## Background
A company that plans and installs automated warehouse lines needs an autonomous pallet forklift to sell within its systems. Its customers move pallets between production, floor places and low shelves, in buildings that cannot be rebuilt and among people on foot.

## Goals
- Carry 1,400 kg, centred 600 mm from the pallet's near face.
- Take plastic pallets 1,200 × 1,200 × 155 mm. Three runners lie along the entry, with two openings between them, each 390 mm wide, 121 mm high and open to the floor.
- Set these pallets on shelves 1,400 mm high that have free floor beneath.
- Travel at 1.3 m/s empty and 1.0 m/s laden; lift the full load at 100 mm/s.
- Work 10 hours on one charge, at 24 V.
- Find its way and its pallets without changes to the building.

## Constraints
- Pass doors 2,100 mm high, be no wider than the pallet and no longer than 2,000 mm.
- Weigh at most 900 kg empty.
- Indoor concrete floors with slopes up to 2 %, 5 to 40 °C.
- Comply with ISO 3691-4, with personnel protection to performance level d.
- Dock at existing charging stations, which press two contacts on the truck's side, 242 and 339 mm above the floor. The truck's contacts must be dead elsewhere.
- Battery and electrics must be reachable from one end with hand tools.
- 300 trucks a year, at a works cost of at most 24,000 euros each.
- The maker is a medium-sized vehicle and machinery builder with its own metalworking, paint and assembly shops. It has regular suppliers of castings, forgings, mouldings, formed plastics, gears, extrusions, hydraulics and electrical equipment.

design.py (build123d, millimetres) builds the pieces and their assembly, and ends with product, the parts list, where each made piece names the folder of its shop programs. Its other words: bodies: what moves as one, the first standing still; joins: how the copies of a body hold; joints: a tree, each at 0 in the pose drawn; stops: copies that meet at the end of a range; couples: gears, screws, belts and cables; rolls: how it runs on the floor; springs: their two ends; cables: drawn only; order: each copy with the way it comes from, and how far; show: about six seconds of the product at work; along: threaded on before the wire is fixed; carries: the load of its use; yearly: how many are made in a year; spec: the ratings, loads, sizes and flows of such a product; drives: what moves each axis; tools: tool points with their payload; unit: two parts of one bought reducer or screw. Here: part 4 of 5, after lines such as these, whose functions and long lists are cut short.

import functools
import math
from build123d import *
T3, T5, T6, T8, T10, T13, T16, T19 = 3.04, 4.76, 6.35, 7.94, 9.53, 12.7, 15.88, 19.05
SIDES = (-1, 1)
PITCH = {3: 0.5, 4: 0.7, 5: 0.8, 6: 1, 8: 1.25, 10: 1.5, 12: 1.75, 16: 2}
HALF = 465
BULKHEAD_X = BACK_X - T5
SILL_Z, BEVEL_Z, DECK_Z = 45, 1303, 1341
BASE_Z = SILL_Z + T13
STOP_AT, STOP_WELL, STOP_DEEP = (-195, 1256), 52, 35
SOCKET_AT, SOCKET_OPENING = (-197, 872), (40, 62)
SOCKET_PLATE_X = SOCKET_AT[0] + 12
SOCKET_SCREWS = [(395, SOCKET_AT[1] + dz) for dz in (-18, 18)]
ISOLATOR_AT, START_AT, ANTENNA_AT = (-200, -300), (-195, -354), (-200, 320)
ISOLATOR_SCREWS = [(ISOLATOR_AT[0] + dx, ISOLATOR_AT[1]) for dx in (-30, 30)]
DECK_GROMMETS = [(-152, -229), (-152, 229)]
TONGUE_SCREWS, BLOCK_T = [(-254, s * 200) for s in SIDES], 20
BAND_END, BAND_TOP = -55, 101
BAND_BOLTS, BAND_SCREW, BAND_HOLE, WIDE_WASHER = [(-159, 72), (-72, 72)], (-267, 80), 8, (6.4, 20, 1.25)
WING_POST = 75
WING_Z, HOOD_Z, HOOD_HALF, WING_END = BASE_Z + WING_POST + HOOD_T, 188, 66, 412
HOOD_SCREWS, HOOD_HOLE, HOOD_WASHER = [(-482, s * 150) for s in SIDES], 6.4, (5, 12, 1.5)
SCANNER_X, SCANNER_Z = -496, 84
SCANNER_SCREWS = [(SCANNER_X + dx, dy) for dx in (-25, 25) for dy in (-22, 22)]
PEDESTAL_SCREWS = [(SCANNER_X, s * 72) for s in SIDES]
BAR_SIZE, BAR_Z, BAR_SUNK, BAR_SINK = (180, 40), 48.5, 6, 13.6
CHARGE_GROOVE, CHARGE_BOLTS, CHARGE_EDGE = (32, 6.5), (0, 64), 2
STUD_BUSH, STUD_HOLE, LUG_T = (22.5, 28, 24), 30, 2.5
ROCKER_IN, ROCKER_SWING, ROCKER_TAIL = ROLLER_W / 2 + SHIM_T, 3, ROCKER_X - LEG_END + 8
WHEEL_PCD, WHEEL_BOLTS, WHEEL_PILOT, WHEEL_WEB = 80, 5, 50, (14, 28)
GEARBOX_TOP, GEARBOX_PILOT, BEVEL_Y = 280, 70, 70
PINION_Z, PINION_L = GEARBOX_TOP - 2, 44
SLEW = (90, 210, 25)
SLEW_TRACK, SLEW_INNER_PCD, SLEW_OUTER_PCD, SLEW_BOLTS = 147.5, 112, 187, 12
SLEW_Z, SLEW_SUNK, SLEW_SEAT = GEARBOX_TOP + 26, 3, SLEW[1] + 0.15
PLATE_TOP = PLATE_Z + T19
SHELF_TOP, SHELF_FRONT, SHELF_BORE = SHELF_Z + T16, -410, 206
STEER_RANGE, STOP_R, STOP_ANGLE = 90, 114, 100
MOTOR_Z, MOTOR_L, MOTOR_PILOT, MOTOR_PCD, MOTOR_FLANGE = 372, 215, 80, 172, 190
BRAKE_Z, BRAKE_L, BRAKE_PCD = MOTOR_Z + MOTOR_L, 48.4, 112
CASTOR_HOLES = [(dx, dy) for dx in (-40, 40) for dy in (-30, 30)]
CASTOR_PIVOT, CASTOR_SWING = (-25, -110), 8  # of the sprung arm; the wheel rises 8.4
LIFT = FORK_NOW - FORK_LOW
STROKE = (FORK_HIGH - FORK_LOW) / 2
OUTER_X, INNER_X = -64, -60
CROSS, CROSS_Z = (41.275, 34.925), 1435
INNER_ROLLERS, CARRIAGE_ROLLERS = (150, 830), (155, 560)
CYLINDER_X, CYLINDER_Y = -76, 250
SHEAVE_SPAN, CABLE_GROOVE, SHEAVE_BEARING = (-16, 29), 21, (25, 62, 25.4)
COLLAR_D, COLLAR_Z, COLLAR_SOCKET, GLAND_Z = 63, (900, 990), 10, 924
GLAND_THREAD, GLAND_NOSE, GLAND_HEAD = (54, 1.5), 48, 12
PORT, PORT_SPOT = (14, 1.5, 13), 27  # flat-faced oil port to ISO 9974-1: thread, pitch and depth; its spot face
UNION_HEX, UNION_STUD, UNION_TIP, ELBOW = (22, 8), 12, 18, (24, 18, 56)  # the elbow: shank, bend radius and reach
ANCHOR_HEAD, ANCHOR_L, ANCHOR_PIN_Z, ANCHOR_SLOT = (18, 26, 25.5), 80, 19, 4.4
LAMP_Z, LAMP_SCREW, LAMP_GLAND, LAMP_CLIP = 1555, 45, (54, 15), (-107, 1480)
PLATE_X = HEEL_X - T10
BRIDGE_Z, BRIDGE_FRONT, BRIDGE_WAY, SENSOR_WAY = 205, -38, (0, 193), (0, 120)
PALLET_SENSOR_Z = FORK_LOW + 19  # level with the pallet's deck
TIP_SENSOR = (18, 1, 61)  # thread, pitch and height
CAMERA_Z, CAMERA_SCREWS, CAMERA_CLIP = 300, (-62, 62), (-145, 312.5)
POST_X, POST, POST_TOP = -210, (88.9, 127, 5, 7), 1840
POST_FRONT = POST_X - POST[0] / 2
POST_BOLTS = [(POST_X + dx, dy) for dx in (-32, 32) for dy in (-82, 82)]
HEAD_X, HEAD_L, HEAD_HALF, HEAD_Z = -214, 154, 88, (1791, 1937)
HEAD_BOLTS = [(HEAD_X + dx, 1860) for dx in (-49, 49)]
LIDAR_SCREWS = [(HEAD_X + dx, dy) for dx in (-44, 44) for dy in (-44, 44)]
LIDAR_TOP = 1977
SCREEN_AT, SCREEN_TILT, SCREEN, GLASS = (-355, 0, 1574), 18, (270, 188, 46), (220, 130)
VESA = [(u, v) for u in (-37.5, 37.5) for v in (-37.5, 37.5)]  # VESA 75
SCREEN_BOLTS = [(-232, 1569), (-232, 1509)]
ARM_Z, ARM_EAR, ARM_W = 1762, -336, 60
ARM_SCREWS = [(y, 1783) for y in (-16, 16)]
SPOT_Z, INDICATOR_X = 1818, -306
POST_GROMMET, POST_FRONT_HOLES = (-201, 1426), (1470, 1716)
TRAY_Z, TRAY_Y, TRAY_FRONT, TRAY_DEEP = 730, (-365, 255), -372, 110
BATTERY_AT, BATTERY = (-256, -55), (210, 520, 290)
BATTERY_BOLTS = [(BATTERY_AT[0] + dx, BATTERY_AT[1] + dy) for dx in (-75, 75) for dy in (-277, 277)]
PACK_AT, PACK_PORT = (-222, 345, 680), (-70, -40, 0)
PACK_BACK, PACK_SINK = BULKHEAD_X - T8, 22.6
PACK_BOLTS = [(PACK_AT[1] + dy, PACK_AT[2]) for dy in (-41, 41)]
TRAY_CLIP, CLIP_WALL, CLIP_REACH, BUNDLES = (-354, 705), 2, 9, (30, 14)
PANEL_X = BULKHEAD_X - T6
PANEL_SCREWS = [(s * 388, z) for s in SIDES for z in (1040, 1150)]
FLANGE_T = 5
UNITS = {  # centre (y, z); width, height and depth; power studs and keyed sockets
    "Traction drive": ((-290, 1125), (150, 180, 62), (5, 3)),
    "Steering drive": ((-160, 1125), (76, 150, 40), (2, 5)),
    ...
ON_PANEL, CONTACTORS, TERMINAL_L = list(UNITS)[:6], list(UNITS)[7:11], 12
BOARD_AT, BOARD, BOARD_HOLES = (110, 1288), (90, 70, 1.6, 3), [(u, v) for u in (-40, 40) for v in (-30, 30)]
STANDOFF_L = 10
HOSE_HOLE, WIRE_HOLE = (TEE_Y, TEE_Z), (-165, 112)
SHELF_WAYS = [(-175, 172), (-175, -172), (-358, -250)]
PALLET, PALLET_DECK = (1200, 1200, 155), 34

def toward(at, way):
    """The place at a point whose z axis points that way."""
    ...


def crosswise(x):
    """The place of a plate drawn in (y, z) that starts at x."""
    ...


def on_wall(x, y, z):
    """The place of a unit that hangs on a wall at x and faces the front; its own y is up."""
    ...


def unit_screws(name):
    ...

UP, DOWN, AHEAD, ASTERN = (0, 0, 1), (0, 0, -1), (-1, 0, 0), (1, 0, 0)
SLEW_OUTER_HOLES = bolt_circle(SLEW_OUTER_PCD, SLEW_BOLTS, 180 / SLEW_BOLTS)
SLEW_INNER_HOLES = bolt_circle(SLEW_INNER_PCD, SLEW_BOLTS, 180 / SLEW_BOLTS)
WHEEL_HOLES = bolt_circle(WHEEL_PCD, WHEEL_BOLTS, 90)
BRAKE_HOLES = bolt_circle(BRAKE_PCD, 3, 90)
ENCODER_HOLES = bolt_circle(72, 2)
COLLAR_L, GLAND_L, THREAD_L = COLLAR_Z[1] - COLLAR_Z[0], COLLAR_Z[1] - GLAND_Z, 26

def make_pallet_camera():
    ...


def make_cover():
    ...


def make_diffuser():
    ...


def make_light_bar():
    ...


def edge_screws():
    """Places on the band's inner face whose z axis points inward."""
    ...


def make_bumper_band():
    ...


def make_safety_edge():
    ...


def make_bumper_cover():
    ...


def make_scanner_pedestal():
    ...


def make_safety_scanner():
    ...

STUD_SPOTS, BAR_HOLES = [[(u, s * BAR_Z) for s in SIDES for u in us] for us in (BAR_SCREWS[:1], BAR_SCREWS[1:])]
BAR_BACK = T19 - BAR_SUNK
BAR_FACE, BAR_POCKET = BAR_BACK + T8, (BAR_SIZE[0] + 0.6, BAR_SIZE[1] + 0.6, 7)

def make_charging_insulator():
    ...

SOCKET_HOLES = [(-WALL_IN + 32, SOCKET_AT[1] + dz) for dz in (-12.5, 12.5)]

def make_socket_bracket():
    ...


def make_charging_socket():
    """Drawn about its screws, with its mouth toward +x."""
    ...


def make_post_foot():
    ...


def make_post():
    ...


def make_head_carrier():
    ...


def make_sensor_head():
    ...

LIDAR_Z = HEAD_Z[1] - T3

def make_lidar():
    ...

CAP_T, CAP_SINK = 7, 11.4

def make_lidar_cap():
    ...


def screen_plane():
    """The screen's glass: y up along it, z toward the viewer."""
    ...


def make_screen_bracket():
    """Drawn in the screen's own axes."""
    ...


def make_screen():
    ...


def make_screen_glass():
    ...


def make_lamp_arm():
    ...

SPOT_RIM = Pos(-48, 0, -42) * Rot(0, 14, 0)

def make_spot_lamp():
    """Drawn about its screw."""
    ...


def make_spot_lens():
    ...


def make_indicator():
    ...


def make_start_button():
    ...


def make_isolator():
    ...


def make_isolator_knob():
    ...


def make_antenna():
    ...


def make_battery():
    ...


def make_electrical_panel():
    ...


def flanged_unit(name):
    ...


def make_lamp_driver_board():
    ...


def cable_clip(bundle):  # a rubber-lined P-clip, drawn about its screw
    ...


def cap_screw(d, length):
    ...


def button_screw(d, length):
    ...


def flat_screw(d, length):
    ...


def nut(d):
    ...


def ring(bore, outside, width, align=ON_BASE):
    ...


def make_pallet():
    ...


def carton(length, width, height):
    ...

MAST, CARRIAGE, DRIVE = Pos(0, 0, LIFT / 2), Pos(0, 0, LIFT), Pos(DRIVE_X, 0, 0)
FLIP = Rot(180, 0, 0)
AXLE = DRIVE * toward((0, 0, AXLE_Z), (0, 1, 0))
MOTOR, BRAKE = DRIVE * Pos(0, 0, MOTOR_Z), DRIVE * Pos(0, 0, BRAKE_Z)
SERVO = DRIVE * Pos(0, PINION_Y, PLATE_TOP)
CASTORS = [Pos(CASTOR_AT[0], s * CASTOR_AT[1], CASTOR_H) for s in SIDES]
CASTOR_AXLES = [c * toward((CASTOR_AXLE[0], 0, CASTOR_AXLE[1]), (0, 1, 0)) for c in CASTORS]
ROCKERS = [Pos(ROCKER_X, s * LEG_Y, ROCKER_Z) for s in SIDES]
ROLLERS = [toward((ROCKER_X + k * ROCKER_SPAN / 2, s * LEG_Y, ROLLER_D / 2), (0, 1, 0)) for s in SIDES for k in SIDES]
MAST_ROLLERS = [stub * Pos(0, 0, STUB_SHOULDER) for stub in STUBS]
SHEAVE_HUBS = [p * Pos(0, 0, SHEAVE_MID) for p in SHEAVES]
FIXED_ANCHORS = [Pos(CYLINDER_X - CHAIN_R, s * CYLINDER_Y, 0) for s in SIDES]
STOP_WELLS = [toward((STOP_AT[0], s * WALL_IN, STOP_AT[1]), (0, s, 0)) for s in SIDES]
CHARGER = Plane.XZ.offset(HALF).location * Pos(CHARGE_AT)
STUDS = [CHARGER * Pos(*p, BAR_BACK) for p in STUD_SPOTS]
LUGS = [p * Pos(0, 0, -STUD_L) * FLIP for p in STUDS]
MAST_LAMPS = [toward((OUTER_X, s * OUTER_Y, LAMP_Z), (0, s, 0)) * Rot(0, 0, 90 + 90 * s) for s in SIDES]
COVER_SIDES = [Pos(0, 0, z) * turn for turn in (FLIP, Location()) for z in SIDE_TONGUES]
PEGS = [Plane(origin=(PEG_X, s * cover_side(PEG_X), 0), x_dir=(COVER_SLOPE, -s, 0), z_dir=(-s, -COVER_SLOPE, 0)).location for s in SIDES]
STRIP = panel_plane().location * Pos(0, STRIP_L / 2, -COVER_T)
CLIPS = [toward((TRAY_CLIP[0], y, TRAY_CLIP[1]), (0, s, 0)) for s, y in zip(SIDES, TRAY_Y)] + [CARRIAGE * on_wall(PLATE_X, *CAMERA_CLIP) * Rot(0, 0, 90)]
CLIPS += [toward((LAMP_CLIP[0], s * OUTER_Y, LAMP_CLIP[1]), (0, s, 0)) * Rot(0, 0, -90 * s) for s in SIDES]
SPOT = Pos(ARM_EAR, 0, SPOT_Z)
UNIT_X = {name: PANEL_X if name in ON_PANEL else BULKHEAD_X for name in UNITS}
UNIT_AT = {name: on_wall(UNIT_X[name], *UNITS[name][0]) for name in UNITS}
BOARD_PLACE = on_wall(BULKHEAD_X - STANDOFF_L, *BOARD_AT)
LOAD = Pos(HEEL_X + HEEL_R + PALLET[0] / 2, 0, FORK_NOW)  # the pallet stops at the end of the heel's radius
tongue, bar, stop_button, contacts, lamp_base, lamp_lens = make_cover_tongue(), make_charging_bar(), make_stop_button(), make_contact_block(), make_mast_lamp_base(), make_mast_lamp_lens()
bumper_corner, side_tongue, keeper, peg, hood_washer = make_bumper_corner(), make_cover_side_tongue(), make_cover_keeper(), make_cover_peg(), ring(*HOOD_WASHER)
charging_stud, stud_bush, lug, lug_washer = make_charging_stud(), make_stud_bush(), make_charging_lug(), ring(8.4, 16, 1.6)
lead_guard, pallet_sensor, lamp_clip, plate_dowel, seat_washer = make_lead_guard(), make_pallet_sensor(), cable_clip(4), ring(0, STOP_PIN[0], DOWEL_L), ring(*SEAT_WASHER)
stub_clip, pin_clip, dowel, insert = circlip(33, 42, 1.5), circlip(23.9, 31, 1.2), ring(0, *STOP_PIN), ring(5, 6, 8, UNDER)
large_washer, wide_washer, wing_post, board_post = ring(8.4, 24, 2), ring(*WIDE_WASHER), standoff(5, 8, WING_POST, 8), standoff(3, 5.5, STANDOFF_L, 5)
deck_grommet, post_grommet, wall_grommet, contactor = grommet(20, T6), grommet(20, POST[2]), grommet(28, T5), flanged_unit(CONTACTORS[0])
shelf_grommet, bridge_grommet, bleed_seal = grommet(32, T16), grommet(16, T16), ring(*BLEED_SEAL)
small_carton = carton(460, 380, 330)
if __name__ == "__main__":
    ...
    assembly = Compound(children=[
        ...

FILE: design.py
        *[CARRIAGE * toward((PLATE_X, s * SENSOR_WAY[1], PALLET_SENSOR_Z), ASTERN) * pallet_sensor for s in SIDES],  # Pallet sensor
        CARRIAGE * on_wall(PLATE_X, 0, CAMERA_Z) * make_pallet_camera(),  # Pallet camera-1
        *[CARRIAGE * on_wall(PLATE_X - FLANGE_T, y, CAMERA_Z) * button_screw(5, 12) for y in CAMERA_SCREWS],  # Camera screw

        Location() * make_cover(),  # Cover-1
        STRIP * make_diffuser(),  # Diffuser-1
        STRIP * make_light_bar(),  # Light bar-1
        *[Pos(*p, DECK_Z - T6) * Rot(90, 0, 0) * tongue for p in TONGUE_SCREWS],  # Cover tongue
        *[Pos(*p, DECK_Z - T6) * insert for p in TONGUE_SCREWS],  # Tongue insert
        *[Pos(*p, DECK_Z) * button_screw(5, 12) for p in TONGUE_SCREWS],  # Cover screw
        *[p * side_tongue for p in COVER_SIDES],  # Cover side tongue
        *[p * peg for p in PEGS],  # Cover peg
        Location() * make_bumper_band(),  # Bumper band-1
        *[place * bumper_corner for place in (Pos(0, 0, BAND_TOP) * FLIP, Pos(0, 0, BAND_TOP - T3))],  # Bumper corner
        Location() * make_safety_edge(),  # Safety edge-1
        *[p * button_screw(5, 12) for p in edge_screws()],  # Edge screw, nylon patch
        *[toward((x, s * (HALF + T5), z), (0, s, 0)) * wide_washer for s in SIDES for x, z in BAND_BOLTS],  # Bumper washer
        *[toward((x, s * (HALF + T5 + WIDE_WASHER[2]), z), (0, s, 0)) * button_screw(6, 12) for s in SIDES for x, z in BAND_BOLTS],  # Bumper bolt, thread lock
        *[toward((BAND_SCREW[0], s * (HALF + T5), BAND_SCREW[1]), (0, s, 0)) * button_screw(6, 12) for s in SIDES],  # Bumper screw, thread lock
        Location() * make_bumper_cover(),  # Bumper cover-1
        *[Pos(*p, BASE_Z) * wing_post for p in HOOD_SCREWS],  # Bumper cover standoff
        *[Pos(*p, WING_Z) * hood_washer for p in HOOD_SCREWS],  # Bumper cover washer
        *[Pos(*p, WING_Z + HOOD_WASHER[2]) * button_screw(5, 12) for p in HOOD_SCREWS],  # Bumper cover screw
        Location() * make_scanner_pedestal(),  # Scanner pedestal-1
        Pos(SCANNER_X, 0, SCANNER_Z) * make_safety_scanner(),  # Safety scanner-1
        *[Pos(*p, SCANNER_Z - T3) * FLIP * button_screw(5, 10) for p in SCANNER_SCREWS],  # Scanner screw, thread lock
        *[Pos(*p, BASE_Z + T3) * button_screw(5, 10) for p in PEDESTAL_SCREWS],  # Pedestal screw, thread lock

        CHARGER * make_charging_insulator(),  # Charging insulator-1
        *[CHARGER * Pos(0, s * BAR_Z, BAR_BACK) * bar for s in SIDES],  # Charging bar
        *[CHARGER * Pos(*p, BAR_FACE - 0.08) * flat_screw(6, 16) for p in BAR_HOLES],  # Bar screw
        *[CHARGER * Pos(*p, BAR_FACE - 0.08) * flat_screw(6, 20) for p in STUD_SPOTS],  # Stud screw, thread lock
        *[p * charging_stud for p in STUDS],  # Charging stud
        *[p * stud_bush for p in STUDS],  # Stud bush
        *[p * lug for p in LUGS],  # Charging lug
        *[p * Pos(0, 0, LUG_T) * lug_washer for p in LUGS],  # Lug washer
        *[p * Pos(0, 0, LUG_T + 1.6) * cap_screw(8, 16) for p in LUGS],  # Lug bolt
        *[CHARGER * Pos(u, 0, T19 - CHARGE_GROOVE[1]) * wide_washer for u in CHARGE_BOLTS],  # Insulator washer
        *[CHARGER * Pos(u, 0, T19 - CHARGE_GROOVE[1] + WIDE_WASHER[2]) * button_screw(6, 20) for u in CHARGE_BOLTS],  # Insulator bolt
        Location() * make_socket_bracket(),  # Socket bracket-1
        *[on_wall(BULKHEAD_X - T3, -y, z) * button_screw(5, 10) for y, z in SOCKET_SCREWS],  # Socket bracket screw, thread lock
        on_wall(SOCKET_PLATE_X - T3, SOCKET_HOLES[0][0], SOCKET_AT[1]) * make_charging_socket(),  # Charging socket-1
        *[on_wall(SOCKET_PLATE_X - T3 - 17, *p) * button_screw(3, 20) for p in SOCKET_HOLES],  # Socket screw

        Pos(POST_X, 0, DECK_Z) * make_post_foot(),  # Post foot-1
        *[Pos(*p, DECK_Z + T10) * cap_screw(6, 16) for p in POST_BOLTS],  # Post bolt
        Pos(POST_X, 0, 0) * make_post(),  # Post-1
        Location() * make_head_carrier(),  # Head carrier-1
        *[toward((x, s * (HEAD_HALF - T3 - T5), z), (0, -s, 0)) * nut(8) for s in SIDES for x, z in HEAD_BOLTS],  # Head nut
        Pos(HEAD_X, 0, 0) * make_sensor_head(),  # Sensor head-1
        *[toward((x, s * HEAD_HALF, z), (0, s, 0)) * large_washer for s in SIDES for x, z in HEAD_BOLTS],  # Head washer
        *[toward((x, s * (HEAD_HALF + 2), z), (0, s, 0)) * button_screw(8, 20) for s in SIDES for x, z in HEAD_BOLTS],  # Head bolt, thread lock
        Pos(HEAD_X, 0, LIDAR_Z) * make_lidar(),  # Navigation lidar-1
        *[Pos(*p, HEAD_Z[1]) * button_screw(4, 10) for p in LIDAR_SCREWS],  # Lidar screw, thread lock
        Pos(HEAD_X, 0, LIDAR_TOP) * make_lidar_cap(),  # Lidar cap-1
        Pos(HEAD_X, 0, LIDAR_TOP + CAP_T - 0.1) * flat_screw(5, 16),  # Lidar cap screw-1
        screen_plane().location * make_screen_bracket(),  # Screen bracket-1
        screen_plane().location * make_screen(),  # Screen-1
        screen_plane().location * Pos(0, 0, -1.5) * make_screen_glass(),  # Screen glass-1

        *[screen_plane().location * Pos(*p, -SCREEN[2] - T3) * FLIP * button_screw(4, 10) for p in VESA],  # Screen screw, nylon patch
        *[toward((x, s * (POST[1] / 2 + T3), z), (0, s, 0)) * button_screw(5, 10) for s in SIDES for x, z in SCREEN_BOLTS],  # Screen bracket screw, thread lock
        Location() * make_lamp_arm(),  # Lamp arm-1
        *[on_wall(POST_FRONT - T5, *p) * button_screw(5, 10) for p in ARM_SCREWS],  # Arm screw, thread lock
        SPOT * make_spot_lamp(),  # Spot lamp-1
        SPOT * SPOT_RIM * make_spot_lens(),  # Spot lamp lens-1
        SPOT * toward((T5, 0, 0), ASTERN) * button_screw(6, 12),  # Spot lamp screw, thread lock-1
        Pos(INDICATOR_X, 0, ARM_Z) * make_indicator(),  # Indicator-1
        Pos(INDICATOR_X, 0, ARM_Z + T5) * nut(22),  # Indicator nut-1
        *[p * lamp_base for p in MAST_LAMPS],  # Mast lamp
        *[p * lamp_lens for p in MAST_LAMPS],  # Mast lamp lens
        *[p * Pos(k * LAMP_SCREW, 0, FLANGE_T) * button_screw(5, 10) for p in MAST_LAMPS for k in SIDES],  # Mast lamp screw

        *[well * Pos(0, 0, -STOP_DEEP) * stop_button for well in STOP_WELLS],  # Emergency stop button
        *[well * Pos(0, 0, -STOP_DEEP - 3) * contacts for well in STOP_WELLS],  # Emergency stop contacts
        Pos(*START_AT, DECK_Z) * make_start_button(),  # Start button-1
        Pos(*START_AT, DECK_Z - T6) * contacts,  # Start contacts-1
        Pos(*ISOLATOR_AT, DECK_Z - T6) * make_isolator(),  # Isolator-1
        Pos(*ISOLATOR_AT, DECK_Z - T6 + 16) * make_isolator_knob(),  # Isolator knob-1
        *[Pos(*p, DECK_Z) * button_screw(5, 12) for p in ISOLATOR_SCREWS],  # Isolator screw
        Pos(*ANTENNA_AT, DECK_Z) * make_antenna(),  # Antenna-1
        Pos(*BATTERY_AT, TRAY_Z) * make_battery(),  # Battery-1
        *[Pos(*p, TRAY_Z + 4) * cap_screw(8, 16) for p in BATTERY_BOLTS],  # Battery bolt, thread lock
        crosswise(PANEL_X) * make_electrical_panel(),  # Electrical panel-1
        *[on_wall(PANEL_X, *p) * button_screw(5, 12) for p in PANEL_SCREWS],  # Panel screw
        UNIT_AT["Traction drive"] * flanged_unit("Traction drive"),  # Traction drive-1
        UNIT_AT["Steering drive"] * flanged_unit("Steering drive"),  # Steering drive-1
        UNIT_AT["Navigation controller"] * flanged_unit("Navigation controller"),  # Navigation controller-1
        UNIT_AT["Safety controller"] * flanged_unit("Safety controller"),  # Safety controller-1
        UNIT_AT["Converter"] * flanged_unit("Converter"),  # Converter-1
        *[UNIT_AT[name] * contactor for name in CONTACTORS],  # Contactor
        UNIT_AT["Precharge resistor"] * flanged_unit("Precharge resistor"),  # Precharge resistor-1
        UNIT_AT["Distributor"] * flanged_unit("Distributor"),  # Distributor-1
        UNIT_AT["Fuse holder"] * flanged_unit("Fuse holder"),  # Fuse holder-1
        UNIT_AT["Pump controller"] * flanged_unit("Pump controller"),  # Pump controller-1
        UNIT_AT["Sounder"] * flanged_unit("Sounder"),  # Sounder-1
        UNIT_AT["Branch fuse holder"] * flanged_unit("Branch fuse holder"),  # Branch fuse holder-1
        *[on_wall(UNIT_X[name] - FLANGE_T, *p) * button_screw(5, 10) for name in UNITS for p in unit_screws(name)],  # Unit screw
        BOARD_PLACE * make_lamp_driver_board(),  # Lamp driver board-1
        *[BOARD_PLACE * Pos(*p, -STANDOFF_L) * board_post for p in BOARD_HOLES],  # Board standoff
        *[BOARD_PLACE * Pos(*p, BOARD[2]) * button_screw(3, 6) for p in BOARD_HOLES],  # Board screw
        *[Pos(*p, DECK_Z) * deck_grommet for p in DECK_GROMMETS],  # Deck grommet
        *[p * post_grommet for p in [toward((POST_GROMMET[0], s * POST[1] / 2, POST_GROMMET[1]), (0, s, 0)) for s in SIDES] + [on_wall(POST_FRONT, 0, z) for z in POST_FRONT_HOLES]],  # Post grommet
        *[on_wall(BULKHEAD_X, *p) * wall_grommet for p in (HOSE_HOLE, WIRE_HOLE)],  # Bulkhead grommet
        *[Pos(*p, SHELF_TOP) * shelf_grommet for p in SHELF_WAYS],  # Shelf grommet
        *[CARRIAGE * Pos(x, s * y, BRIDGE_Z + T16) * bridge_grommet for x, y in (BRIDGE_WAY, SENSOR_WAY) for s in SIDES],  # Bridge grommet
        FIXED_ANCHORS[0] * Pos(0, CABLE_GROOVE + 1, CROSS_Z) * ring(7, 12.5, CROSS[1]),  # Cable bush-1
        CLIPS[0] * cable_clip(BUNDLES[0]),  # Near harness clip-1
        CLIPS[1] * cable_clip(BUNDLES[1]),  # Far harness clip-1
        CLIPS[2] * cable_clip(7),  # Carriage cable clip-1
        *[p * lamp_clip for p in CLIPS[3:]],  # Lamp cable clip
        *[p * Pos(0, 0, CLIP_WALL) * button_screw(5, 8) for p in CLIPS],  # Clip screw, thread lock

        LOAD * make_pallet(),  # Pallet-1
        LOAD * Pos(-195, -40, PALLET_DECK) * carton(545, 420, 345),  # Large carton-1
        *[LOAD * Pos(x, 380, PALLET_DECK) * small_carton for x in (-125, 365)],  # Small carton
    ])


# ---------------------------------------------------------------- product

FRAME, MAST_GREY, BLACK = "#34364a paint", "#3a3848 paint", "#1b1a20 paint"
S235, S355, S690 = "mild steel S235", "structural steel S355", "structural steel S690"


def made(material, finish, *names, **more):
    return {name: {"folder": name.lower().replace(" ", "_"), "material": material, "finish": finish, **more} for name in names}


def bought(what, material, finish, grams, **more):
    return {"bought": what, "material": material, "finish": finish, "grams": grams, **more}


def standard(what, *names, finish="zinc steel"):
    return {name: {"bought": what, "finish": finish} for name in names}


def thread(d, start, end, male=False, pitch=None):
    return {"male": male, "d": d, "pitch": pitch or PITCH[d], "from": list(start), "to": list(end)}


def taps(d, spots, top, bottom):
    return [thread(d, (*p, top), (*p, bottom)) for p in spots]


def of(name, *numbers):
    return [f"{name}-{k}" for k in numbers]


def all_of(name, count):
    return of(name, *range(1, count + 1))


def at(place, *point):
    return [round(v, 2) for v in (place * Pos(*point or (0, 0, 0))).position]


GEARBOX = "helical bevel wheel gearbox 24:1, 1500 kg wheel load, with taper roller bearings and oil seals"
TRACTION_MOTOR = "AC traction motor 24 V 1.5 kW, 7.5 N m, 3000 rpm at most"  # full torque up to 1900 rpm
SERVO_UNIT = "servo motor 24 V 400 W 1.27 N m 3000 rpm with absolute encoder and planetary gearbox 30:1"
SLEWING = "sealed crossed roller slewing bearing 90 x 210 x 25, static 76.8 kN"
SPRING_BRAKE = "spring-applied motor brake 12 N m, 24 V 30 W, with encoder seat"  # 2.5 kN at the tyre, 12 % of the laden weight
POWER_PACK = "hydraulic power pack 24 V 2.2 kW, 7.9 l/min at 145 bar, relief at 170 bar, with check and proportional lowering valves"
CASTOR = "spring-loaded swivel castor, top plate 100 x 85, 100 x 40 polyurethane, 300 kg"  # 0.5 kN of preload each leaves 5.2 kN on the drive wheel, 5.9 kN laden
DRIVE_WHEEL = "polyurethane drive wheel 230 x 75, 93 Shore A, on a steel centre with 5 holes on 80, 1100 kg"
LOAD_ROLLER = "polyurethane load roller 80 x 70, 93 Shore A, on a steel centre for two bearings 6204, 500 kg"
UNION, UNION_THREAD = "straight stud coupling 8L, M14 x 1.5 for a flat port ISO 9974-1", [thread(PORT[0], (0, 0, -UNION_STUD), (0, 0, 0), True, PORT[1])]
BONDED_SEAL = "bonded seal M14, 14.7 x 22 x 1.5, nitrile, 400 bar"
ROLLER_BEARING = "sealed mast roller bearing 35 x 88.4 x 24, static 60 kN"
SHEAVE_BALLS = "double row ball bearing 3305-2RS 25 x 62 x 25.4"
E_STOP, START = "emergency stop button 22 mm, twist release, 2 NC", "illuminated push button 22 mm, 24 V, 1 NO"
ISOLATOR, TOUCH_SCREEN = "emergency battery isolator switch 400 A, push-pull", "touch screen 10.1 inch, 24 V 8 W, VESA 75"
SPOT_LAMP, AMBER_LAMP = "red line warning lamp, LED 24 V 9 W", "amber flashing lamp, LED 24 V 3 W"

pieces = {
    **made(S355, FRAME, "Cross beam", "Leg", "Leg cheek", "Leg nose", "Drive shelf", "Mast saddle", "Saddle cap"),
    **made(S235, FRAME, "Base plate", "Bulkhead", "Near wall", "Far wall", "Deck", "Stop cup", "Shelf web", "Castor bracket", "Battery tray", "Tray lug", "Cover keeper"),
    **made(S355, MAST_GREY, "Mast foot", "Near upright", "Far upright", "Cross member", "Mast rib", "Trunnion", "Near inner upright", "Far inner upright", "Mast head", "Mast tie", "Sheave flange", "Sheave cheek", "Plunger seat", "Roller stub"),
    **made(S690, FRAME, "Carriage cheek", "Fork rib"),
    **made(S355, FRAME, "Carriage plate", "Chain bridge", "Fork"),
    **made(S235, FRAME, "Carriage rim", "Fork nose", "Lead guard"),
    **made(S235, MAST_GREY, "Post foot", "Post", "Head carrier", "Sensor head", "Screen bracket", "Lamp arm"),
    **made(S235, "#2c2c3c paint", "Bumper band", "Bumper corner"),
    **made(S235, "zinc steel", "Scanner pedestal", "Socket bracket", "Cylinder strap"),
    **made(S355, "zinc steel", "Rocker plate", "Drive plate", "Tee block", "Pump plate"),
    **made(S355, BLACK, "Cylinder foot", "Cylinder base", "Cylinder barrel"),
    **made(S355, BLACK, "Cylinder collar", threads=[thread(GLAND_THREAD[0], (0, 0, 0), (0, 0, -THREAD_L), pitch=GLAND_THREAD[1])]),
    **made("ductile iron", "blackened steel", "Cylinder gland", threads=[thread(GLAND_THREAD[0], (0, 0, 2 - THREAD_L), (0, 0, -3), True, GLAND_THREAD[1])]),
    **made("ductile iron", "cast iron", "Guide piston"),
    **made("hardened shaft steel", "chrome", "Plunger"),
    **made("steel C45", "blackened steel", "Roller axle", "Rocker pin", "Sheave", "Sheave pin", "Sheave spacer"),
    **made("alloy steel 42CrMo4", "blackened steel", "Ring gear", "Steering pinion"),
    **made("aluminium 6061-T6", "aluminium", "Motor adapter"),
    **made("aluminium 6061-T6", "black anodised aluminium", "Lidar cap"),
    **made("aluminium 5052-H32", "aluminium", "Electrical panel"),
    **made("acetal (POM)", "white plastic", "Thrust pad", "Stud bush"),
    **made("acetal (POM)", "#1f9a55 plastic", "Charging insulator"),
    **made("copper", "copper", "Charging bar"),
    **made("brass C360", "brass", "Charging stud"),
    **made("rubber NBR", "black rubber", "Cylinder pad"),
    **made("ABS", "#e3bd14 paint", "Cover"),
    **made("ABS", "#17151a plastic", "Bumper cover"),
    **made("ABS", "black plastic", "Cover tongue", "Cover side tongue", "Cover peg"),
    **made("acrylic", "white plastic", "Diffuser"),
    **made("FR4", "green", "Lamp driver board"),
    **made(S355, FRAME, "Heel web"),

    "Roller hub": bought(LOAD_ROLLER, "steel", "blackened steel", 840),
    "Roller tyre": bought(LOAD_ROLLER, "polyurethane", "#7a2e1c rubber", 170),
    "Wheel hub": bought(DRIVE_WHEEL, "steel", "blackened steel", 6600),
    "Drive tyre": bought(DRIVE_WHEEL, "polyurethane", "#7a2e1c rubber", 910),
    "Roller shim": bought("shim ring DIN 988 20 x 28 x 1.2", "spring steel", "steel", 3),
    "Rocker shims": bought("shim rings DIN 988 20 x 28, a pack of 3 to 6 chosen on assembly", "spring steel", "steel", 11),
    "Pad shims": bought("shim rings DIN 988 15 x 21, a pack of up to 4 chosen on assembly", "spring steel", "steel", 3),
    "Rocker bush": bought("flanged composite bush 20 x 23 x 11.5, flange 30", "mild steel strip with sintered bronze and PTFE lining", "tin-plated steel", 12),
    "Axle pin": bought("slotted spring pin ISO 8752 4 x 30, heavy duty, 11.24 kN", "spring steel", "blackened steel", 1.8),
    **standard("BEARING 6204", "Roller bearing inner ring", "Roller bearing outer ring", finish="ground steel"),
    "Castor plate": bought(CASTOR, "steel", "zinc steel", 700, threads=taps(8, CASTOR_HOLES, 0, -10)),
    "Castor fork": bought(CASTOR, "steel", "zinc steel", 1200),
    "Castor arm": bought(CASTOR, "steel", "zinc steel", 380),
    "Castor spring": bought(CASTOR, "spring steel", "blackened steel", 65),
    "Castor wheel": bought(CASTOR, "polyurethane", "#7a2e1c rubber", 1100),
    "Slewing bearing outer ring": bought(SLEWING, "bearing steel", "ground steel", 3040, threads=taps(8, SLEW_OUTER_HOLES, SLEW[2], 0)),
    "Slewing bearing inner ring": bought(SLEWING, "bearing steel", "ground steel", 1860),
    "Gearbox case": bought(GEARBOX, "cast iron", "#4a5058 paint", 11500, threads=taps(8, SLEW_INNER_HOLES, GEARBOX_TOP, GEARBOX_TOP - 14)),
    "Gearbox input": bought(GEARBOX, "steel", "steel", 500),
    "Gearbox bevel shaft": bought(GEARBOX, "steel", "steel", 1600),
    "Gearbox output": bought(GEARBOX, "steel", "steel", 2700, threads=taps(10, WHEEL_HOLES, WHEEL_WEB[1], WHEEL_WEB[1] + 13)),
    "Traction stator": bought(TRACTION_MOTOR, "steel", "#2b2d31 paint", 13000, threads=taps(6, BRAKE_HOLES, MOTOR_L, MOTOR_L - 15)),
    "Traction rotor": bought(TRACTION_MOTOR, "steel", "steel", 6200),
    "Brake body": bought(SPRING_BRAKE, "steel", "zinc steel", 2350, threads=taps(4, ENCODER_HOLES, BRAKE_L, BRAKE_L - 10)),
    "Brake disc": bought(SPRING_BRAKE, "aluminium", "dark grey", 255),
    "Traction encoder": bought("hollow shaft safety encoder 1024 pulses, 24 V, PL d, with two outputs", "aluminium", "black plastic", 160),
    "Steering gearbox": bought(SERVO_UNIT, "steel", "aluminium", 1700),
    "Steering stator": bought(SERVO_UNIT, "steel", "black paint", 1300),
    "Steering rotor": bought(SERVO_UNIT, "steel", "steel", 450),
    "Steering output": bought(SERVO_UNIT, "steel", "steel", 1200, threads=taps(6, [(0, 0)], PINION_Z + 1 - PLATE_TOP, PINION_Z + 19 - PLATE_TOP)),
    "Steering index switch": bought("inductive proximity switch M12 x 1, 24 V, 4 mm range", "brass", "nickel", 25, threads=[thread(12, (0, 0, -25), (0, 0, 0), True, 1)]),
    "Key": bought("parallel key DIN 6885 A 6 x 6 x 20", "steel C45", "steel", 5),
    "Pinion key": bought("parallel key DIN 6885 A 6 x 6 x 32", "steel C45", "steel", 9),
    "Pinion washer": bought("large washer 6.6 x 30 x 2", "steel", "zinc steel", 10),
    "Mast roller inner ring": bought(ROLLER_BEARING, "bearing steel", "ground steel", 210),
    "Mast roller outer ring": bought(ROLLER_BEARING, "bearing steel", "ground steel", 700),
    "Sheave bearing inner ring": bought(SHEAVE_BALLS, "bearing steel", "ground steel", 110),
    "Sheave bearing outer ring": bought(SHEAVE_BALLS, "bearing steel", "ground steel", 240),
    "Roller circlip": bought("shaft circlip DIN 471 35 x 1.5, groove 33 x 1.6", "spring steel", "blackened steel", 4, flexible=True),
    "Sheave circlip": bought("shaft circlip DIN 471 25 x 1.2, groove 23.9 x 1.3", "spring steel", "blackened steel", 2, flexible=True),
    "Chain anchor": bought("anchor bolt M16 x 80 for leaf chain LH0846, three fingers, with its pin, 45 kN", "steel", "zinc steel", 190, threads=[thread(16, (0, 0, -ANCHOR_L), (0, 0, 0), True)]),
    "Anchor split pin": bought("opened split pin ISO1234 4 x 25, in 16 mm pin, zinc-plated steel", "mild steel", "zinc steel", 2.9, set=True),  # it goes in straight and is opened after fitting
    "Rod seal": bought("hydraulic rod seal 38.1 x 44.5 x 6.8, polyurethane u-cup, 400 bar", "rubber", "blue rubber", 3),
    "Wiper": bought("rod wiper seal 38.1 x 46 x 4 / 8 for an open housing, polyurethane", "rubber", "blue rubber", 2),
    "Gland O-ring": bought("O-ring 44 x 2, NBR 90", "rubber NBR", "black rubber", 1),
    "Bleed seal": bought("copper sealing washer DIN 7603 5 x 9 x 1", "copper", "copper", 0.4),
    "Port seal ring": bought(BONDED_SEAL, "zinc steel", "zinc steel", 1.7),
    "Port seal lip": bought(BONDED_SEAL, "rubber NBR", "black rubber", 0.12),
    "Cylinder union": bought(f"{UNION}, with nut, cutting ring and line-burst valve", "steel", "zinc steel", 70, threads=UNION_THREAD),
    "Line union": bought(f"{UNION}, with nut and cutting ring", "steel", "zinc steel", 65, threads=UNION_THREAD),
    "Hose union": bought(UNION, "steel", "zinc steel", 45, threads=[*UNION_THREAD, thread(PORT[0], (0, 0, UNION_TIP), (0, 0, UNION_HEX[1]), True, PORT[1])]),
    "Hose elbow": bought("90 degree swept hose end DN6 with swivel nut M14 x 1.5 (L), 225 bar", "steel", "zinc steel", 80, threads=[thread(PORT[0], (0, 0, 0), (0, 0, UNION_TIP - UNION_HEX[1] - 1), pitch=PORT[1])]),
    "Pump manifold": bought(POWER_PACK, "aluminium", "aluminium", 4200, threads=[
        thread(PORT[0], PACK_PORT, (PACK_PORT[0] + PORT[2], *PACK_PORT[1:]), pitch=PORT[1]),
        *[thread(10, (PACK_BACK - PACK_AT[0], y - PACK_AT[1], 0), (PACK_BACK - PACK_AT[0] - 20, y - PACK_AT[1], 0)) for y, _ in PACK_BOLTS]]),
    "Pump motor": bought(POWER_PACK, "steel", "black paint", 9000),
    "Oil tank": bought(POWER_PACK, "HDPE", "white plastic", 4300),
    "Height encoder": bought("draw-wire encoder 2 m, CANopen, 24 V", "aluminium", "aluminium", 400),
    "Draw wire end": bought("end fitting of the draw wire, M5 stud", "brass", "nickel", 6, threads=[thread(5, (0, 0, -8), (0, 0, 0), True)]),
    "Fork tip sensor": bought("photoelectric sensor M18 x 1, 24 V", "brass", "nickel", 50, threads=[thread(TIP_SENSOR[0], (0, 0, -38), (0, 0, 0), True, TIP_SENSOR[1])]),
    "Pallet sensor": bought("photoelectric sensor M18 x 1, 24 V, background suppression at 60 mm, with lock nut", "brass", "nickel", 55, threads=[thread(TIP_SENSOR[0], (0, 0, T10 - 2), (0, 0, 0), True, TIP_SENSOR[1])]),
    "Pallet camera": bought("3D pallet camera 24 V 5 W, with inputs for four sensors", "aluminium", "black plastic", 280),
    "Light bar": bought("LED light bar 24 V 6 W, 616 long", "aluminium", "aluminium", 180),
    "Safety edge": bought("safety contact edge 48 x 30 on its aluminium rail, 8.2 kOhm", "rubber EPDM", "#19171c rubber", 1100,
                          threads=[thread(5, at(p, 0, 0, -T5), at(p, 0, 0, -T5 - 10)) for p in edge_screws()]),
    "Safety scanner": bought("safety laser scanner 24 V 6 W, PL d", "aluminium", "black plastic", 800, threads=taps(5, [(x - SCANNER_X, y) for x, y in SCANNER_SCREWS], 0, 9)),
    "Bumper cover standoff": bought("hexagon standoff M5 x 75, male-female", "steel", "zinc steel", 31, threads=[thread(5, (0, 0, -8), (0, 0, 0), True), thread(5, (0, 0, WING_POST), (0, 0, WING_POST - 11))]),
    "Board standoff": bought("hexagon standoff M3 x 10, male-female", "brass", "nickel", 2, threads=[thread(3, (0, 0, -5), (0, 0, 0), True), thread(3, (0, 0, STANDOFF_L), (0, 0, STANDOFF_L - 6.6))]),
    "Charging socket": bought("two-pole battery connector 50 A, with pilot contact", "PC", "red plastic", 45),
    "Charging lug": bought("tubular cable lug 25 mm2 M8, tinned copper", "copper", "tin", 14),
    "Lug washer": bought("conical spring washer DIN 6796 8.4 x 16 x 1.6, drawn flat", "spring steel", "zinc steel", 2),
    "Navigation lidar": bought("navigation lidar 360 degrees, 24 V 10 W", "aluminium", "#22202a plastic", 800, threads=[*taps(4, [(x - HEAD_X, y) for x, y in LIDAR_SCREWS], 0, -10), *taps(5, [(0, 0)], LIDAR_TOP - LIDAR_Z, LIDAR_TOP - LIDAR_Z - 11)]),
    "Screen": bought(TOUCH_SCREEN, "ABS", "#2e2a30 plastic", 900, threads=taps(4, VESA, -SCREEN[2], 9 - SCREEN[2])),
    "Screen glass": bought(TOUCH_SCREEN, "glass", "#8d8aa6 plastic", 90),
    "Spot lamp": bought(SPOT_LAMP, "aluminium", "#3a1c1c paint", 380, threads=[thread(6, (0, 0, 0), (-11, 0, 0))]),
    "Spot lamp lens": bought(SPOT_LAMP, "PC", "#ff4a22 plastic", 50),
    "Indicator": bought("green indicator lamp, LED 24 V 2 W, M22", "PC", "#8ef0a8 plastic", 70, threads=[thread(22, (0, 0, 14), (0, 0, 0), True, 1.5)]),
    "Indicator nut": bought("panel nut M22 x 1.5", "PA6", "black plastic", 2, threads=[thread(22, (0, 0, 0), (0, 0, 5), pitch=1.5)]),
    "Mast lamp": bought(AMBER_LAMP, "ABS", "#5a4420 plastic", 110),
    "Mast lamp lens": bought(AMBER_LAMP, "PC", "#ffb000 plastic", 40),
    "Emergency stop button": bought(E_STOP, "PA6", "red plastic", 28, threads=[thread(22, (0, 0, -16), (0, 0, 0), True, 1.5)]),
    "Emergency stop contacts": bought(E_STOP, "PA6", "grey plastic", 32, threads=[thread(22, (0, 0, 0), (0, 0, -15), pitch=1.5)]),
    "Start button": bought(START, "stainless steel 304", "stainless steel", 30, threads=[thread(22, (0, 0, -18), (0, 0, 0), True, 1.5)]),
    "Start contacts": bought(START, "PA6", "grey plastic", 32, threads=[thread(22, (0, 0, 0), (0, 0, -15), pitch=1.5)]),
    "Isolator": bought(ISOLATOR, "PA6", "black plastic", 480, threads=[*taps(5, [(x - ISOLATOR_AT[0], 0) for x, _ in ISOLATOR_SCREWS], 0, -10), thread(8, (0, 0, 30), (0, 0, 16), True)]),
    "Isolator knob": bought(ISOLATOR, "PA6", "#a3221c plastic", 50, threads=taps(8, [(0, 0)], 0, 16)),
    "Antenna": bought("Wi-Fi puck antenna, M12 stud", "ABS", "#3c3e46 plastic", 90, threads=[thread(12, (0, 0, -14), (0, 0, 0), True, 1)]),
    "Battery": bought("lithium iron phosphate battery 24 V 230 Ah, with protection board and thermistors", "steel", "#30507c paint", 74000),
    "Traction drive": bought("AC traction motor controller 24 V 200 A, with safe torque off and a logic supply of its own", "aluminium", "black plastic", 1700),
    "Steering drive": bought("servo drive 24 V 50 A peak, CANopen, with safe torque off and a logic supply of its own", "aluminium", "black plastic", 400),
    "Navigation controller": bought("navigation computer 24 V 25 W, with Wi-Fi, Ethernet and CAN", "aluminium", "dark grey paint", 1200),
    "Safety controller": bought("two-channel safety controller 24 V, PL d, with speed monitor and 2 A outputs", "PC", "yellow plastic", 400),
    "Converter": bought("isolated DC-DC converter 24 V to 24 V 240 W", "aluminium", "aluminium", 550),
    "Contactor": bought("DC contactor 400 A, coil 24 V 15 W, with mirror contact", "PA6", "black plastic", 700),
    "Precharge resistor": bought("aluminium-clad resistor 15 ohm 50 W", "aluminium", "aluminium", 90),
    "Distributor": bought("fused distributor with 200 A, 160 A and 40 A fuses and a minus bar", "PA6", "grey plastic", 700),
    "Fuse holder": bought("three-way fuse holder with 355 A, 125 A and 50 A fuses", "PA6", "grey plastic", 480),
    "Branch fuse holder": bought("fuse holder with 15 A fuse", "PA6", "grey plastic", 60),
    "Pump controller": bought("DC pump motor controller 24 V 150 A, with enable input and proportional valve output", "aluminium", "black plastic", 800),
    "Sounder": bought("voice sounder 24 V 5 W", "ABS", "black plastic", 150),
    "Deck grommet": bought("rubber grommet, hole 20, panel 6.4", "rubber", "black rubber", 2),
    "Post grommet": bought("rubber grommet, hole 20, panel 5", "rubber", "black rubber", 2),
    "Bulkhead grommet": bought("rubber grommet, hole 28, panel 4.8", "rubber", "black rubber", 3),
    "Shelf grommet": bought("rubber grommet, hole 32, panel 16", "rubber", "black rubber", 7),
    "Bridge grommet": bought("rubber grommet, hole 16, panel 16", "rubber", "black rubber", 3),
    "Cable bush": bought("slit rubber cable bush 7 x 12.5 x 35", "rubber", "black rubber", 4),
    "Near harness clip": bought("rubber-lined P-clip DIN 3016, 30 x 15", "steel", "zinc steel", 18),
    "Far harness clip": bought("rubber-lined P-clip DIN 3016, 14 x 15", "steel", "zinc steel", 10),
    "Carriage cable clip": bought("rubber-lined P-clip DIN 3016, 7 x 15", "steel", "zinc steel", 7),
    "Lamp cable clip": bought("rubber-lined P-clip DIN 3016, 4 x 15", "steel", "zinc steel", 6),
    "Bumper cover washer": bought("rubber washer 5 x 12 x 1.5", "rubber EPDM", "black rubber", 0.2),
    "Head washer": bought("large washer ISO 7093 M8", "steel", "zinc steel", 6),
    **dict.fromkeys(("Bumper washer", "Insulator washer"), bought("wide washer 6.4 x 20 x 1.25", "steel", "zinc steel", 2)),
    **standard("ISO2338 16x45", "Steering stop pin", finish="steel"),
    **standard("ISO2338 16x32", "Drive plate dowel", finish="steel"),
    **standard("ISO7089 M12", "Drive plate washer"),
    **standard("INSERT M5x8", "Tongue insert", finish="brass"),
    **standard("ISO4026 M6x16", "Rocker set screw, thread lock"),
    **standard("ISO4032 M16", "Anchor nut"),
    **standard("ISO4032 M8", "Tray nut", "Bulkhead nut", "Head nut", finish="steel"),
    **standard("ISO4762 M6x16", "Pinion screw, thread lock", "Post bolt"),
    **standard("ISO4762 M6x20", "Servo screw"),
    **standard("ISO4762 M6x60", "Brake screw", "Tee screw"),
    **standard("ISO4762 M8x16", "Steering stop screw, thread lock", "Battery bolt, thread lock", "Tray bolt, thread lock", "Lug bolt"),
    **standard("ISO4762 M8x20", "Cylinder bolt, thread lock"),
    **standard("ISO4762 M8x25", "Motor bolt", "Castor bolt, thread lock"),
    **standard("ISO4762 M8x35", "Slewing bolt"),
    **standard("ISO4762 M8x80", "Gearbox bolt"),
    **standard("ISO4762 M10x25", "Wheel bolt, thread lock"),
    **standard("ISO4762 M10x30", "Foot bolt"),
    **standard("ISO4762 M10x70", "Saddle bolt"),
    **standard("ISO4762 M12x35", "Plunger screw, thread lock", "Drive plate bolt, thread lock"),
    **standard("ISO7380 M3x6", "Board screw"),
    **standard("ISO7380 M4x10", "Encoder screw, thread lock", "Lidar screw, thread lock", "Screen screw, nylon patch"),
    **standard("ISO7380 M3x20", "Socket screw"),
    **standard("ISO7380 M5x6", "Bleed screw"),
    **standard("ISO7380 M5x8", "Strap screw, thread lock", "Clip screw, thread lock"),
    **standard("ISO7380 M5x10", "Scanner screw, thread lock", "Pedestal screw, thread lock", "Socket bracket screw, thread lock", "Screen bracket screw, thread lock", "Arm screw, thread lock", "Mast lamp screw", "Unit screw"),
    **standard("ISO7380 M5x12", "Bumper cover screw", finish="blackened steel"),
    **standard("ISO7380 M5x12", "Height encoder screw", "Camera screw", "Cover screw", "Isolator screw", "Panel screw", "Edge screw, nylon patch"),
    **standard("ISO7380 M5x16", "Pump plate screw, thread lock"),
    **standard("ISO7380 M6x12", "Spot lamp screw, thread lock", "Bumper screw, thread lock", finish="blackened steel"),
    **standard("ISO7380 M6x12", "Bumper bolt, thread lock"),
    **standard("ISO7380 M6x20", "Insulator bolt"),
    **standard("ISO7380 M8x20", "Head bolt, thread lock"),
    **standard("ISO10642 M5x16", "Lidar cap screw", finish="blackened steel"),
    **standard("ISO10642 M6x16", "Bar screw", finish="brass"),
    **standard("ISO10642 M6x20", "Stud screw, thread lock", finish="yellow zinc steel"),
    **standard("ISO10642 M10x25", "Pump bolt, thread lock"),
    "Pallet": bought("plastic pallet 1200 x 1200, three runners", "HDPE", "#1450b4 plastic", 16000, prop=True),
    "Large carton": bought("carton of goods 545 x 420 x 345", "card", "#b59a68 paint", 8000, prop=True),
    "Small carton": bought("carton of goods 460 x 380 x 330", "card", "#b59a68 paint", 6000, prop=True),
}

NEAR_FAR = ("near", "far")
INNER_MAST = ["Near inner upright-1", "Far inner upright-1"]
OUTER_MAST = ["Near upright-1", "Far upright-1"]
WALLS = ["Near wall-1", "Far wall-1"]
STUB_PARTS = ("Roller stub", "Pad shims", "Thrust pad", "Mast roller inner ring", "Roller circlip")

bodies = {
    "chassis": ["Cross beam-1"],
    "drive unit": ["Slewing bearing inner ring-1", "Gearbox case-1", "Ring gear-1", "Steering stop screw, thread lock-1", "Motor adapter-1", *all_of("Gearbox bolt", SLEW_BOLTS), "Traction stator-1", *all_of("Motor bolt", 4),
                   "Brake body-1", *all_of("Brake screw", 3), "Traction encoder-1", *all_of("Encoder screw, thread lock", 2)],
    "drive wheel": ["Gearbox output-1", "Wheel hub-1", "Drive tyre-1", *all_of("Wheel bolt, thread lock", WHEEL_BOLTS)],
    "bevel shaft": ["Gearbox bevel shaft-1"],
    "traction rotor": ["Traction rotor-1", "Gearbox input-1", "Brake disc-1", "Key-1", "Key-2"],
    "steering pinion": ["Steering output-1", "Steering pinion-1", "Pinion key-1", "Pinion washer-1", "Pinion screw, thread lock-1"],
    "steering rotor": ["Steering rotor-1"],
    "inner mast": [*INNER_MAST, "Mast head-1", "Mast tie-1", *all_of("Sheave cheek", 4), *all_of("Sheave spacer", 4), *all_of("Plunger screw, thread lock", 4), *[c for name in STUB_PARTS for c in all_of(name, 4)],
                   *[c for name in ("Sheave flange", "Plunger seat", "Plunger", "Guide piston", "Sheave pin", "Sheave circlip", "Sheave bearing inner ring") for c in all_of(name, 2)]],
    "carriage": ["Carriage plate-1", "Carriage rim-1", "Chain bridge-1", "Pallet camera-1", "Draw wire end-1", "Carriage cable clip-1", "Clip screw, thread lock-3", *of("Chain anchor", 3, 4), *of("Anchor split pin", 3, 4), *of("Anchor nut", 5, 6, 7, 8),
                 *all_of("Bridge grommet", 4), *[c for name in STUB_PARTS for c in of(name, 5, 6, 7, 8)],
                 *[c for name in ("Carriage cheek", "Fork rib", "Heel web", "Fork", "Fork nose", "Lead guard", "Fork tip sensor", "Pallet sensor", "Camera screw", "Small carton") for c in all_of(name, 2)], "Pallet-1", "Large carton-1"],
    **{f"mast roller {k}": of("Mast roller outer ring", k) for k in range(1, 9)},
    **{f"load roller {k}": [f"Roller hub-{k}", f"Roller tyre-{k}", *of("Roller bearing outer ring", 2 * k - 1, 2 * k)] for k in range(1, 5)},
}
for k, side in enumerate(NEAR_FAR, 1):
    four = range(4 * k - 3, 4 * k + 1)
    bodies[f"{side} sheave"] = [f"Sheave-{k}", f"Sheave bearing outer ring-{k}"]
    bodies[f"{side} rocker"] = [*[c for name in ("Rocker plate", "Rocker bush", "Roller axle") for c in of(name, 2 * k - 1, 2 * k)], *[c for name in ("Axle pin", "Roller shim", "Roller bearing inner ring") for c in of(name, *four)]]
    bodies[f"{side} castor"] = [f"Castor fork-{k}", f"Castor spring-{k}"]
    bodies[f"{side} castor arm"] = [f"Castor arm-{k}"]
    bodies[f"{side} castor wheel"] = [f"Castor wheel-{k}"]


def joined(how, first, *others):
    return [[first, other, how] for other in others]


joins = [
    *joined("weld", "Cross beam-1", "Leg-1", "Leg-2", "Base plate-1", "Bulkhead-1", *WALLS),
    *joined("weld", "Bulkhead-1", "Base plate-1", *WALLS, "Deck-1", "Drive shelf-1", *all_of("Bulkhead nut", 4)),
    *joined("weld", "Base plate-1", *WALLS, "Shelf web-1", "Shelf web-2"),
    *joined("weld", "Drive shelf-1", *WALLS, "Shelf web-1", "Shelf web-2"),
    *joined("weld", "Deck-1", *WALLS),
    *joined("weld", "Mast foot-1", *OUTER_MAST), *joined("weld", "Cross member-1", *OUTER_MAST),
    *joined("weld", "Mast head-1", *INNER_MAST, *all_of("Sheave flange", 2)), *joined("weld", "Mast tie-1", *INNER_MAST),
    *joined("weld", "Carriage plate-1", "Carriage rim-1", "Chain bridge-1", *all_of("Carriage cheek", 2), *all_of("Fork rib", 2)),
    *joined("weld", "Post-1", "Post foot-1", "Head carrier-1"), *joined("weld", "Bumper band-1", *all_of("Bumper corner", 2)),
    *joined("press", "Drive plate-1", *all_of("Steering stop pin", 2), *all_of("Drive plate dowel", 2)), *joined("press", "Charging insulator-1", *all_of("Stud bush", 2)),
    *joined("glue", "Cover-1", "Light bar-1", *all_of("Cover peg", 2), *all_of("Cover side tongue", 6), *all_of("Cover tongue", 2)), *joined("glue", "Light bar-1", "Diffuser-1"),
    *joined("weld", "Battery tray-1", *all_of("Tray lug", 2), *all_of("Tray nut", 4)), *joined("weld", "Head carrier-1", *all_of("Head nut", 4)), *joined("glue", "Bulkhead-1", *all_of("Cylinder pad", 2)),
    *joined("snap", "Deck-1", *all_of("Deck grommet", 2)), *joined("snap", "Post-1", *all_of("Post grommet", 4)), *joined("snap", "Bulkhead-1", *all_of("Bulkhead grommet", 2)),
    *joined("snap", "Drive shelf-1", *all_of("Shelf grommet", 3)), *joined("snap", "Chain bridge-1", *all_of("Bridge grommet", 4)), ["Cable bush-1", "Cross member-1", "press"],
    *joined("rests", "Pallet-1", "Fork-1", "Fork-2"), *[[carton_copy, "Pallet-1", "rests"] for carton_copy in ("Large carton-1", *all_of("Small carton", 2))],
]
for k in (1, 2):
    pair = (2 * k - 1, 2 * k)
    joins += [*joined("weld", f"Leg-{k}", *of("Leg cheek", *pair)), *joined("weld", f"Leg nose-{k}", *of("Leg cheek", *pair))]
    joins += joined("weld", WALLS[k - 1], f"Stop cup-{k}", f"Mast saddle-{k}", f"Castor bracket-{k}", *of("Cover keeper", 3 * k - 2, 3 * k - 1, 3 * k)) + joined("weld", f"Shelf web-{k}", f"Castor bracket-{k}")
    joins += joined("weld", OUTER_MAST[k - 1], f"Mast rib-{k}", f"Trunnion-{k}") + joined("weld", INNER_MAST[k - 1], *of("Roller stub", *pair))
    joins += joined("weld", f"Plunger seat-{k}", *of("Sheave cheek", *pair)) + joined("weld", f"Sheave flange-{k}", *of("Sheave cheek", *pair))
    joins += joined("weld", f"Carriage cheek-{k}", "Chain bridge-1", *of("Roller stub", 2 * k + 3, 2 * k + 4))
    joins += joined("weld", f"Fork-{k}", "Carriage plate-1", f"Carriage cheek-{k}", f"Fork rib-{k}", f"Fork nose-{k}")
    joins += joined("weld", f"Fork nose-{k}", f"Carriage cheek-{k}", f"Fork rib-{k}") + joined("weld", f"Fork rib-{k}", f"Lead guard-{k}")
    joins += joined("weld", f"Heel web-{k}", f"Fork-{k}", f"Carriage cheek-{k}", f"Fork rib-{k}", "Chain bridge-1")
    joins += joined("weld", f"Cylinder barrel-{k}", f"Cylinder base-{k}", f"Cylinder collar-{k}") + joined("weld", f"Cylinder foot-{k}", f"Cylinder base-{k}")
    joins += [[f"Sheave-{k}", f"Sheave bearing outer ring-{k}", "press"], [f"Tongue insert-{k}", f"Cover tongue-{k}", "press"]]  # the knurled insert is pressed in hot
for k in range(1, 5):
    joins += joined("press", f"Roller hub-{k}", *of("Roller bearing outer ring", 2 * k - 1, 2 * k)) + joined("press", f"Rocker plate-{k}", f"Rocker bush-{k}")
    joins += joined("press", f"Roller axle-{k}", *of("Axle pin", 2 * k - 1, 2 * k))
for k in range(1, 9):
    joins += [[f"Thrust pad-{k}", f"Roller stub-{k}", "press"], [f"Roller circlip-{k}", f"Roller stub-{k}", "snap"]]
joins += [[f"Sheave circlip-{k}", f"Sheave pin-{k}", "snap"] for k in (1, 2)]

ACROSS = (0, 1, 0)


def hinge(name, on, place, axis, **more):
    return {"name": name, "type": "hinge", "on": on, "moves": more.pop("moves", name), "at": at(place), "axis": list(axis), **more}


LOWEST, HIGHEST = -LIFT / 2, STROKE - LIFT / 2  # mast and carriage each make half of the lift
joints = [
    hinge("steer", "chassis", DRIVE * Pos(0, 0, SLEW_Z + SLEW[2] / 2), UP, moves="drive unit", range=[-STEER_RANGE, STEER_RANGE]),
    hinge("traction", "drive unit", AXLE, ACROSS, moves="drive wheel"),
    {"name": "lift", "type": "slide", "on": "chassis", "moves": "inner mast", "at": [CYLINDER_X, 0, GLAND_Z], "axis": list(UP), "range": [LOWEST, HIGHEST]},
    {"name": "forks", "type": "slide", "on": "inner mast", "moves": "carriage", "at": [INNER_X, 0, LIFT + sum(CARRIAGE_ROLLERS) / 2], "axis": list(UP), "range": [LOWEST, HIGHEST]},
    hinge("bevel shaft", "drive unit", DRIVE * Pos(0, BEVEL_Y, 215), UP),
    hinge("traction rotor", "drive unit", MOTOR, UP),
    hinge("steering pinion", "chassis", SERVO, UP),
    hinge("steering rotor", "chassis", SERVO * Pos(0, 0, 110), UP),
    *[hinge(f"mast roller {k}", "inner mast" if k < 5 else "carriage", p, ACROSS) for k, p in enumerate(MAST_ROLLERS, 1)],
    *[hinge(f"{side} sheave", "inner mast", p, ACROSS) for side, p in zip(NEAR_FAR, SHEAVE_HUBS)],
    *[hinge(f"{side} rocker", "chassis", p, ACROSS, range=[-ROCKER_SWING, ROCKER_SWING], holds_by="load") for side, p in zip(NEAR_FAR, ROCKERS)],
    *[hinge(f"load roller {k + 1}", f"{NEAR_FAR[k // 2]} rocker", p, ACROSS) for k, p in enumerate(ROLLERS)],
    *[hinge(f"{side} castor", "chassis", p * Pos(0, 0, -18), UP) for side, p in zip(NEAR_FAR, CASTORS)],
    *[hinge(f"{side} castor arm", f"{side} castor", p * Pos(CASTOR_PIVOT[0], 0, CASTOR_PIVOT[1]), (0, -1, 0), range=[0, CASTOR_SWING]) for side, p in zip(NEAR_FAR, CASTORS)],
    *[hinge(f"{side} castor wheel", f"{side} castor arm", p, ACROSS) for side, p in zip(NEAR_FAR, CASTOR_AXLES)],
]

NEAR, FAR = (0, -1, 0), (0, 1, 0)
OUTWARD, INWARD = (NEAR, FAR), (FAR, NEAR)


def put(copies, way=None, travel=60, **more):
    step = {"put": [copies] if isinstance(copies, str) else list(copies), **more}
    return {**step, "from": list(way), "travel": travel} if way else step


def each_side(name, ways, travel=60, per_side=1, first=1):
    """One step for the near copies and one for the far ones."""
    return [put(of(name, *range(first + k * per_side, first + (k + 1) * per_side)), way, travel) for k, way in enumerate(ways)]


def group(name, *steps):
    return {"group": name, "steps": list(steps)}


def bearing(name, k):
    return [f"{name} inner ring-{k}", f"{name} outer ring-{k}"]


def mast_rollers(first):
    """Bearings, circlips, shims and pads on four stubs."""
    ways = [(first + k, OUTWARD[k // 2]) for k in range(4)]
    return [put(copies, way) for k, way in ways for copies in (bearing("Mast roller", k), f"Roller circlip-{k}", f"Pad shims-{k}", f"Thrust pad-{k}")]


def rocker_groups(k):
    near, far = 2 * k - 1, 2 * k
    plates = [group(f"rocker plate {n}", put(f"Rocker plate-{n}"), put(f"Rocker bush-{n}", way)) for n, way in zip((near, far), OUTWARD)]
    rollers = [group(f"load roller {n}", put([f"Roller hub-{n}", f"Roller tyre-{n}"]), put(bearing("Roller bearing", 2 * n - 1), NEAR), put(bearing("Roller bearing", 2 * n), FAR),
                     put(f"Roller axle-{n}", FAR, 100), put(f"Roller shim-{2 * n - 1}", NEAR), put(f"Roller shim-{2 * n}", FAR)) for n in (near, far)]
    return [*plates, *rollers, group(f"rocker {k}", put(f"@rocker plate {near}"), put(f"@load roller {near}", FAR), put(f"@load roller {far}", FAR), put(f"@rocker plate {far}", FAR),
                                     put(of("Axle pin", *range(2 * near - 1, 2 * far + 1)), UP))]

def port_steps(k, fitting, way):
    return [put([f"Port seal ring-{k}", f"Port seal lip-{k}"], way), put(fitting, way)]


def cylinder_groups(k):
    return [
        group(f"gland {k}", put(f"Cylinder gland-{k}"), put(f"Rod seal-{k}", UP), put(f"Wiper-{k}", UP), put(f"Gland O-ring-{k}", DOWN)),
        group(f"plunger {k}", put(f"Plunger-{k}"), put(f"Guide piston-{k}", DOWN), put(f"Plunger screw, thread lock-{k}", DOWN)),
        group(f"cylinder {k}", put(f"Cylinder foot-{k}"), put(f"Cylinder base-{k}", UP), put(f"Cylinder barrel-{k}", UP), put(f"Cylinder collar-{k}", UP), put(f"@plunger {k}", UP, 750), put(f"@gland {k}", UP, 700),
              *port_steps(k, f"Cylinder union-{k}", INWARD[k - 1]), put(f"Bleed seal-{k}", INWARD[k - 1]), put(f"Bleed screw-{k}", INWARD[k - 1])),
    ]


SCREEN_OUT = tuple(screen_plane().z_dir)
SCREEN_IN = tuple(-screen_plane().z_dir)

order = [
    # chassis weldment
    put("Cross beam-1"), put(all_of("Leg", 2), ASTERN), put(all_of("Leg cheek", 4), ASTERN), put(all_of("Leg nose", 2), ASTERN), put("Base plate-1", AHEAD), put("Bulkhead-1", UP),
    put(all_of("Shelf web", 2), AHEAD, 300), put("Near wall-1", NEAR, 120), put("Far wall-1", FAR, 120), put(all_of("Castor bracket", 2), AHEAD, 300), put("Drive shelf-1", AHEAD, 300),
    put(all_of("Bulkhead nut", 4), ASTERN), *each_side("Cover keeper", INWARD, 60, 3), *each_side("Stop cup", INWARD), put("Deck-1", UP), put(all_of("Mast saddle", 2), UP),
    # wheels
    *rocker_groups(1), *rocker_groups(2),
    *[put(f"@rocker {k}", path=[[9, 0, 0], [0, 0, 80]]) for k in (1, 2)], put(all_of("Rocker shims", 4), UP), *each_side("Rocker pin", OUTWARD, 140), put(all_of("Rocker set screw, thread lock", 4), UP),
    *[put([f"Castor {part}-{k}" for part in ("plate", "fork", "arm", "spring", "wheel")], DOWN, 180) for k in (1, 2)], put(all_of("Castor bolt, thread lock", 8), UP, 220),
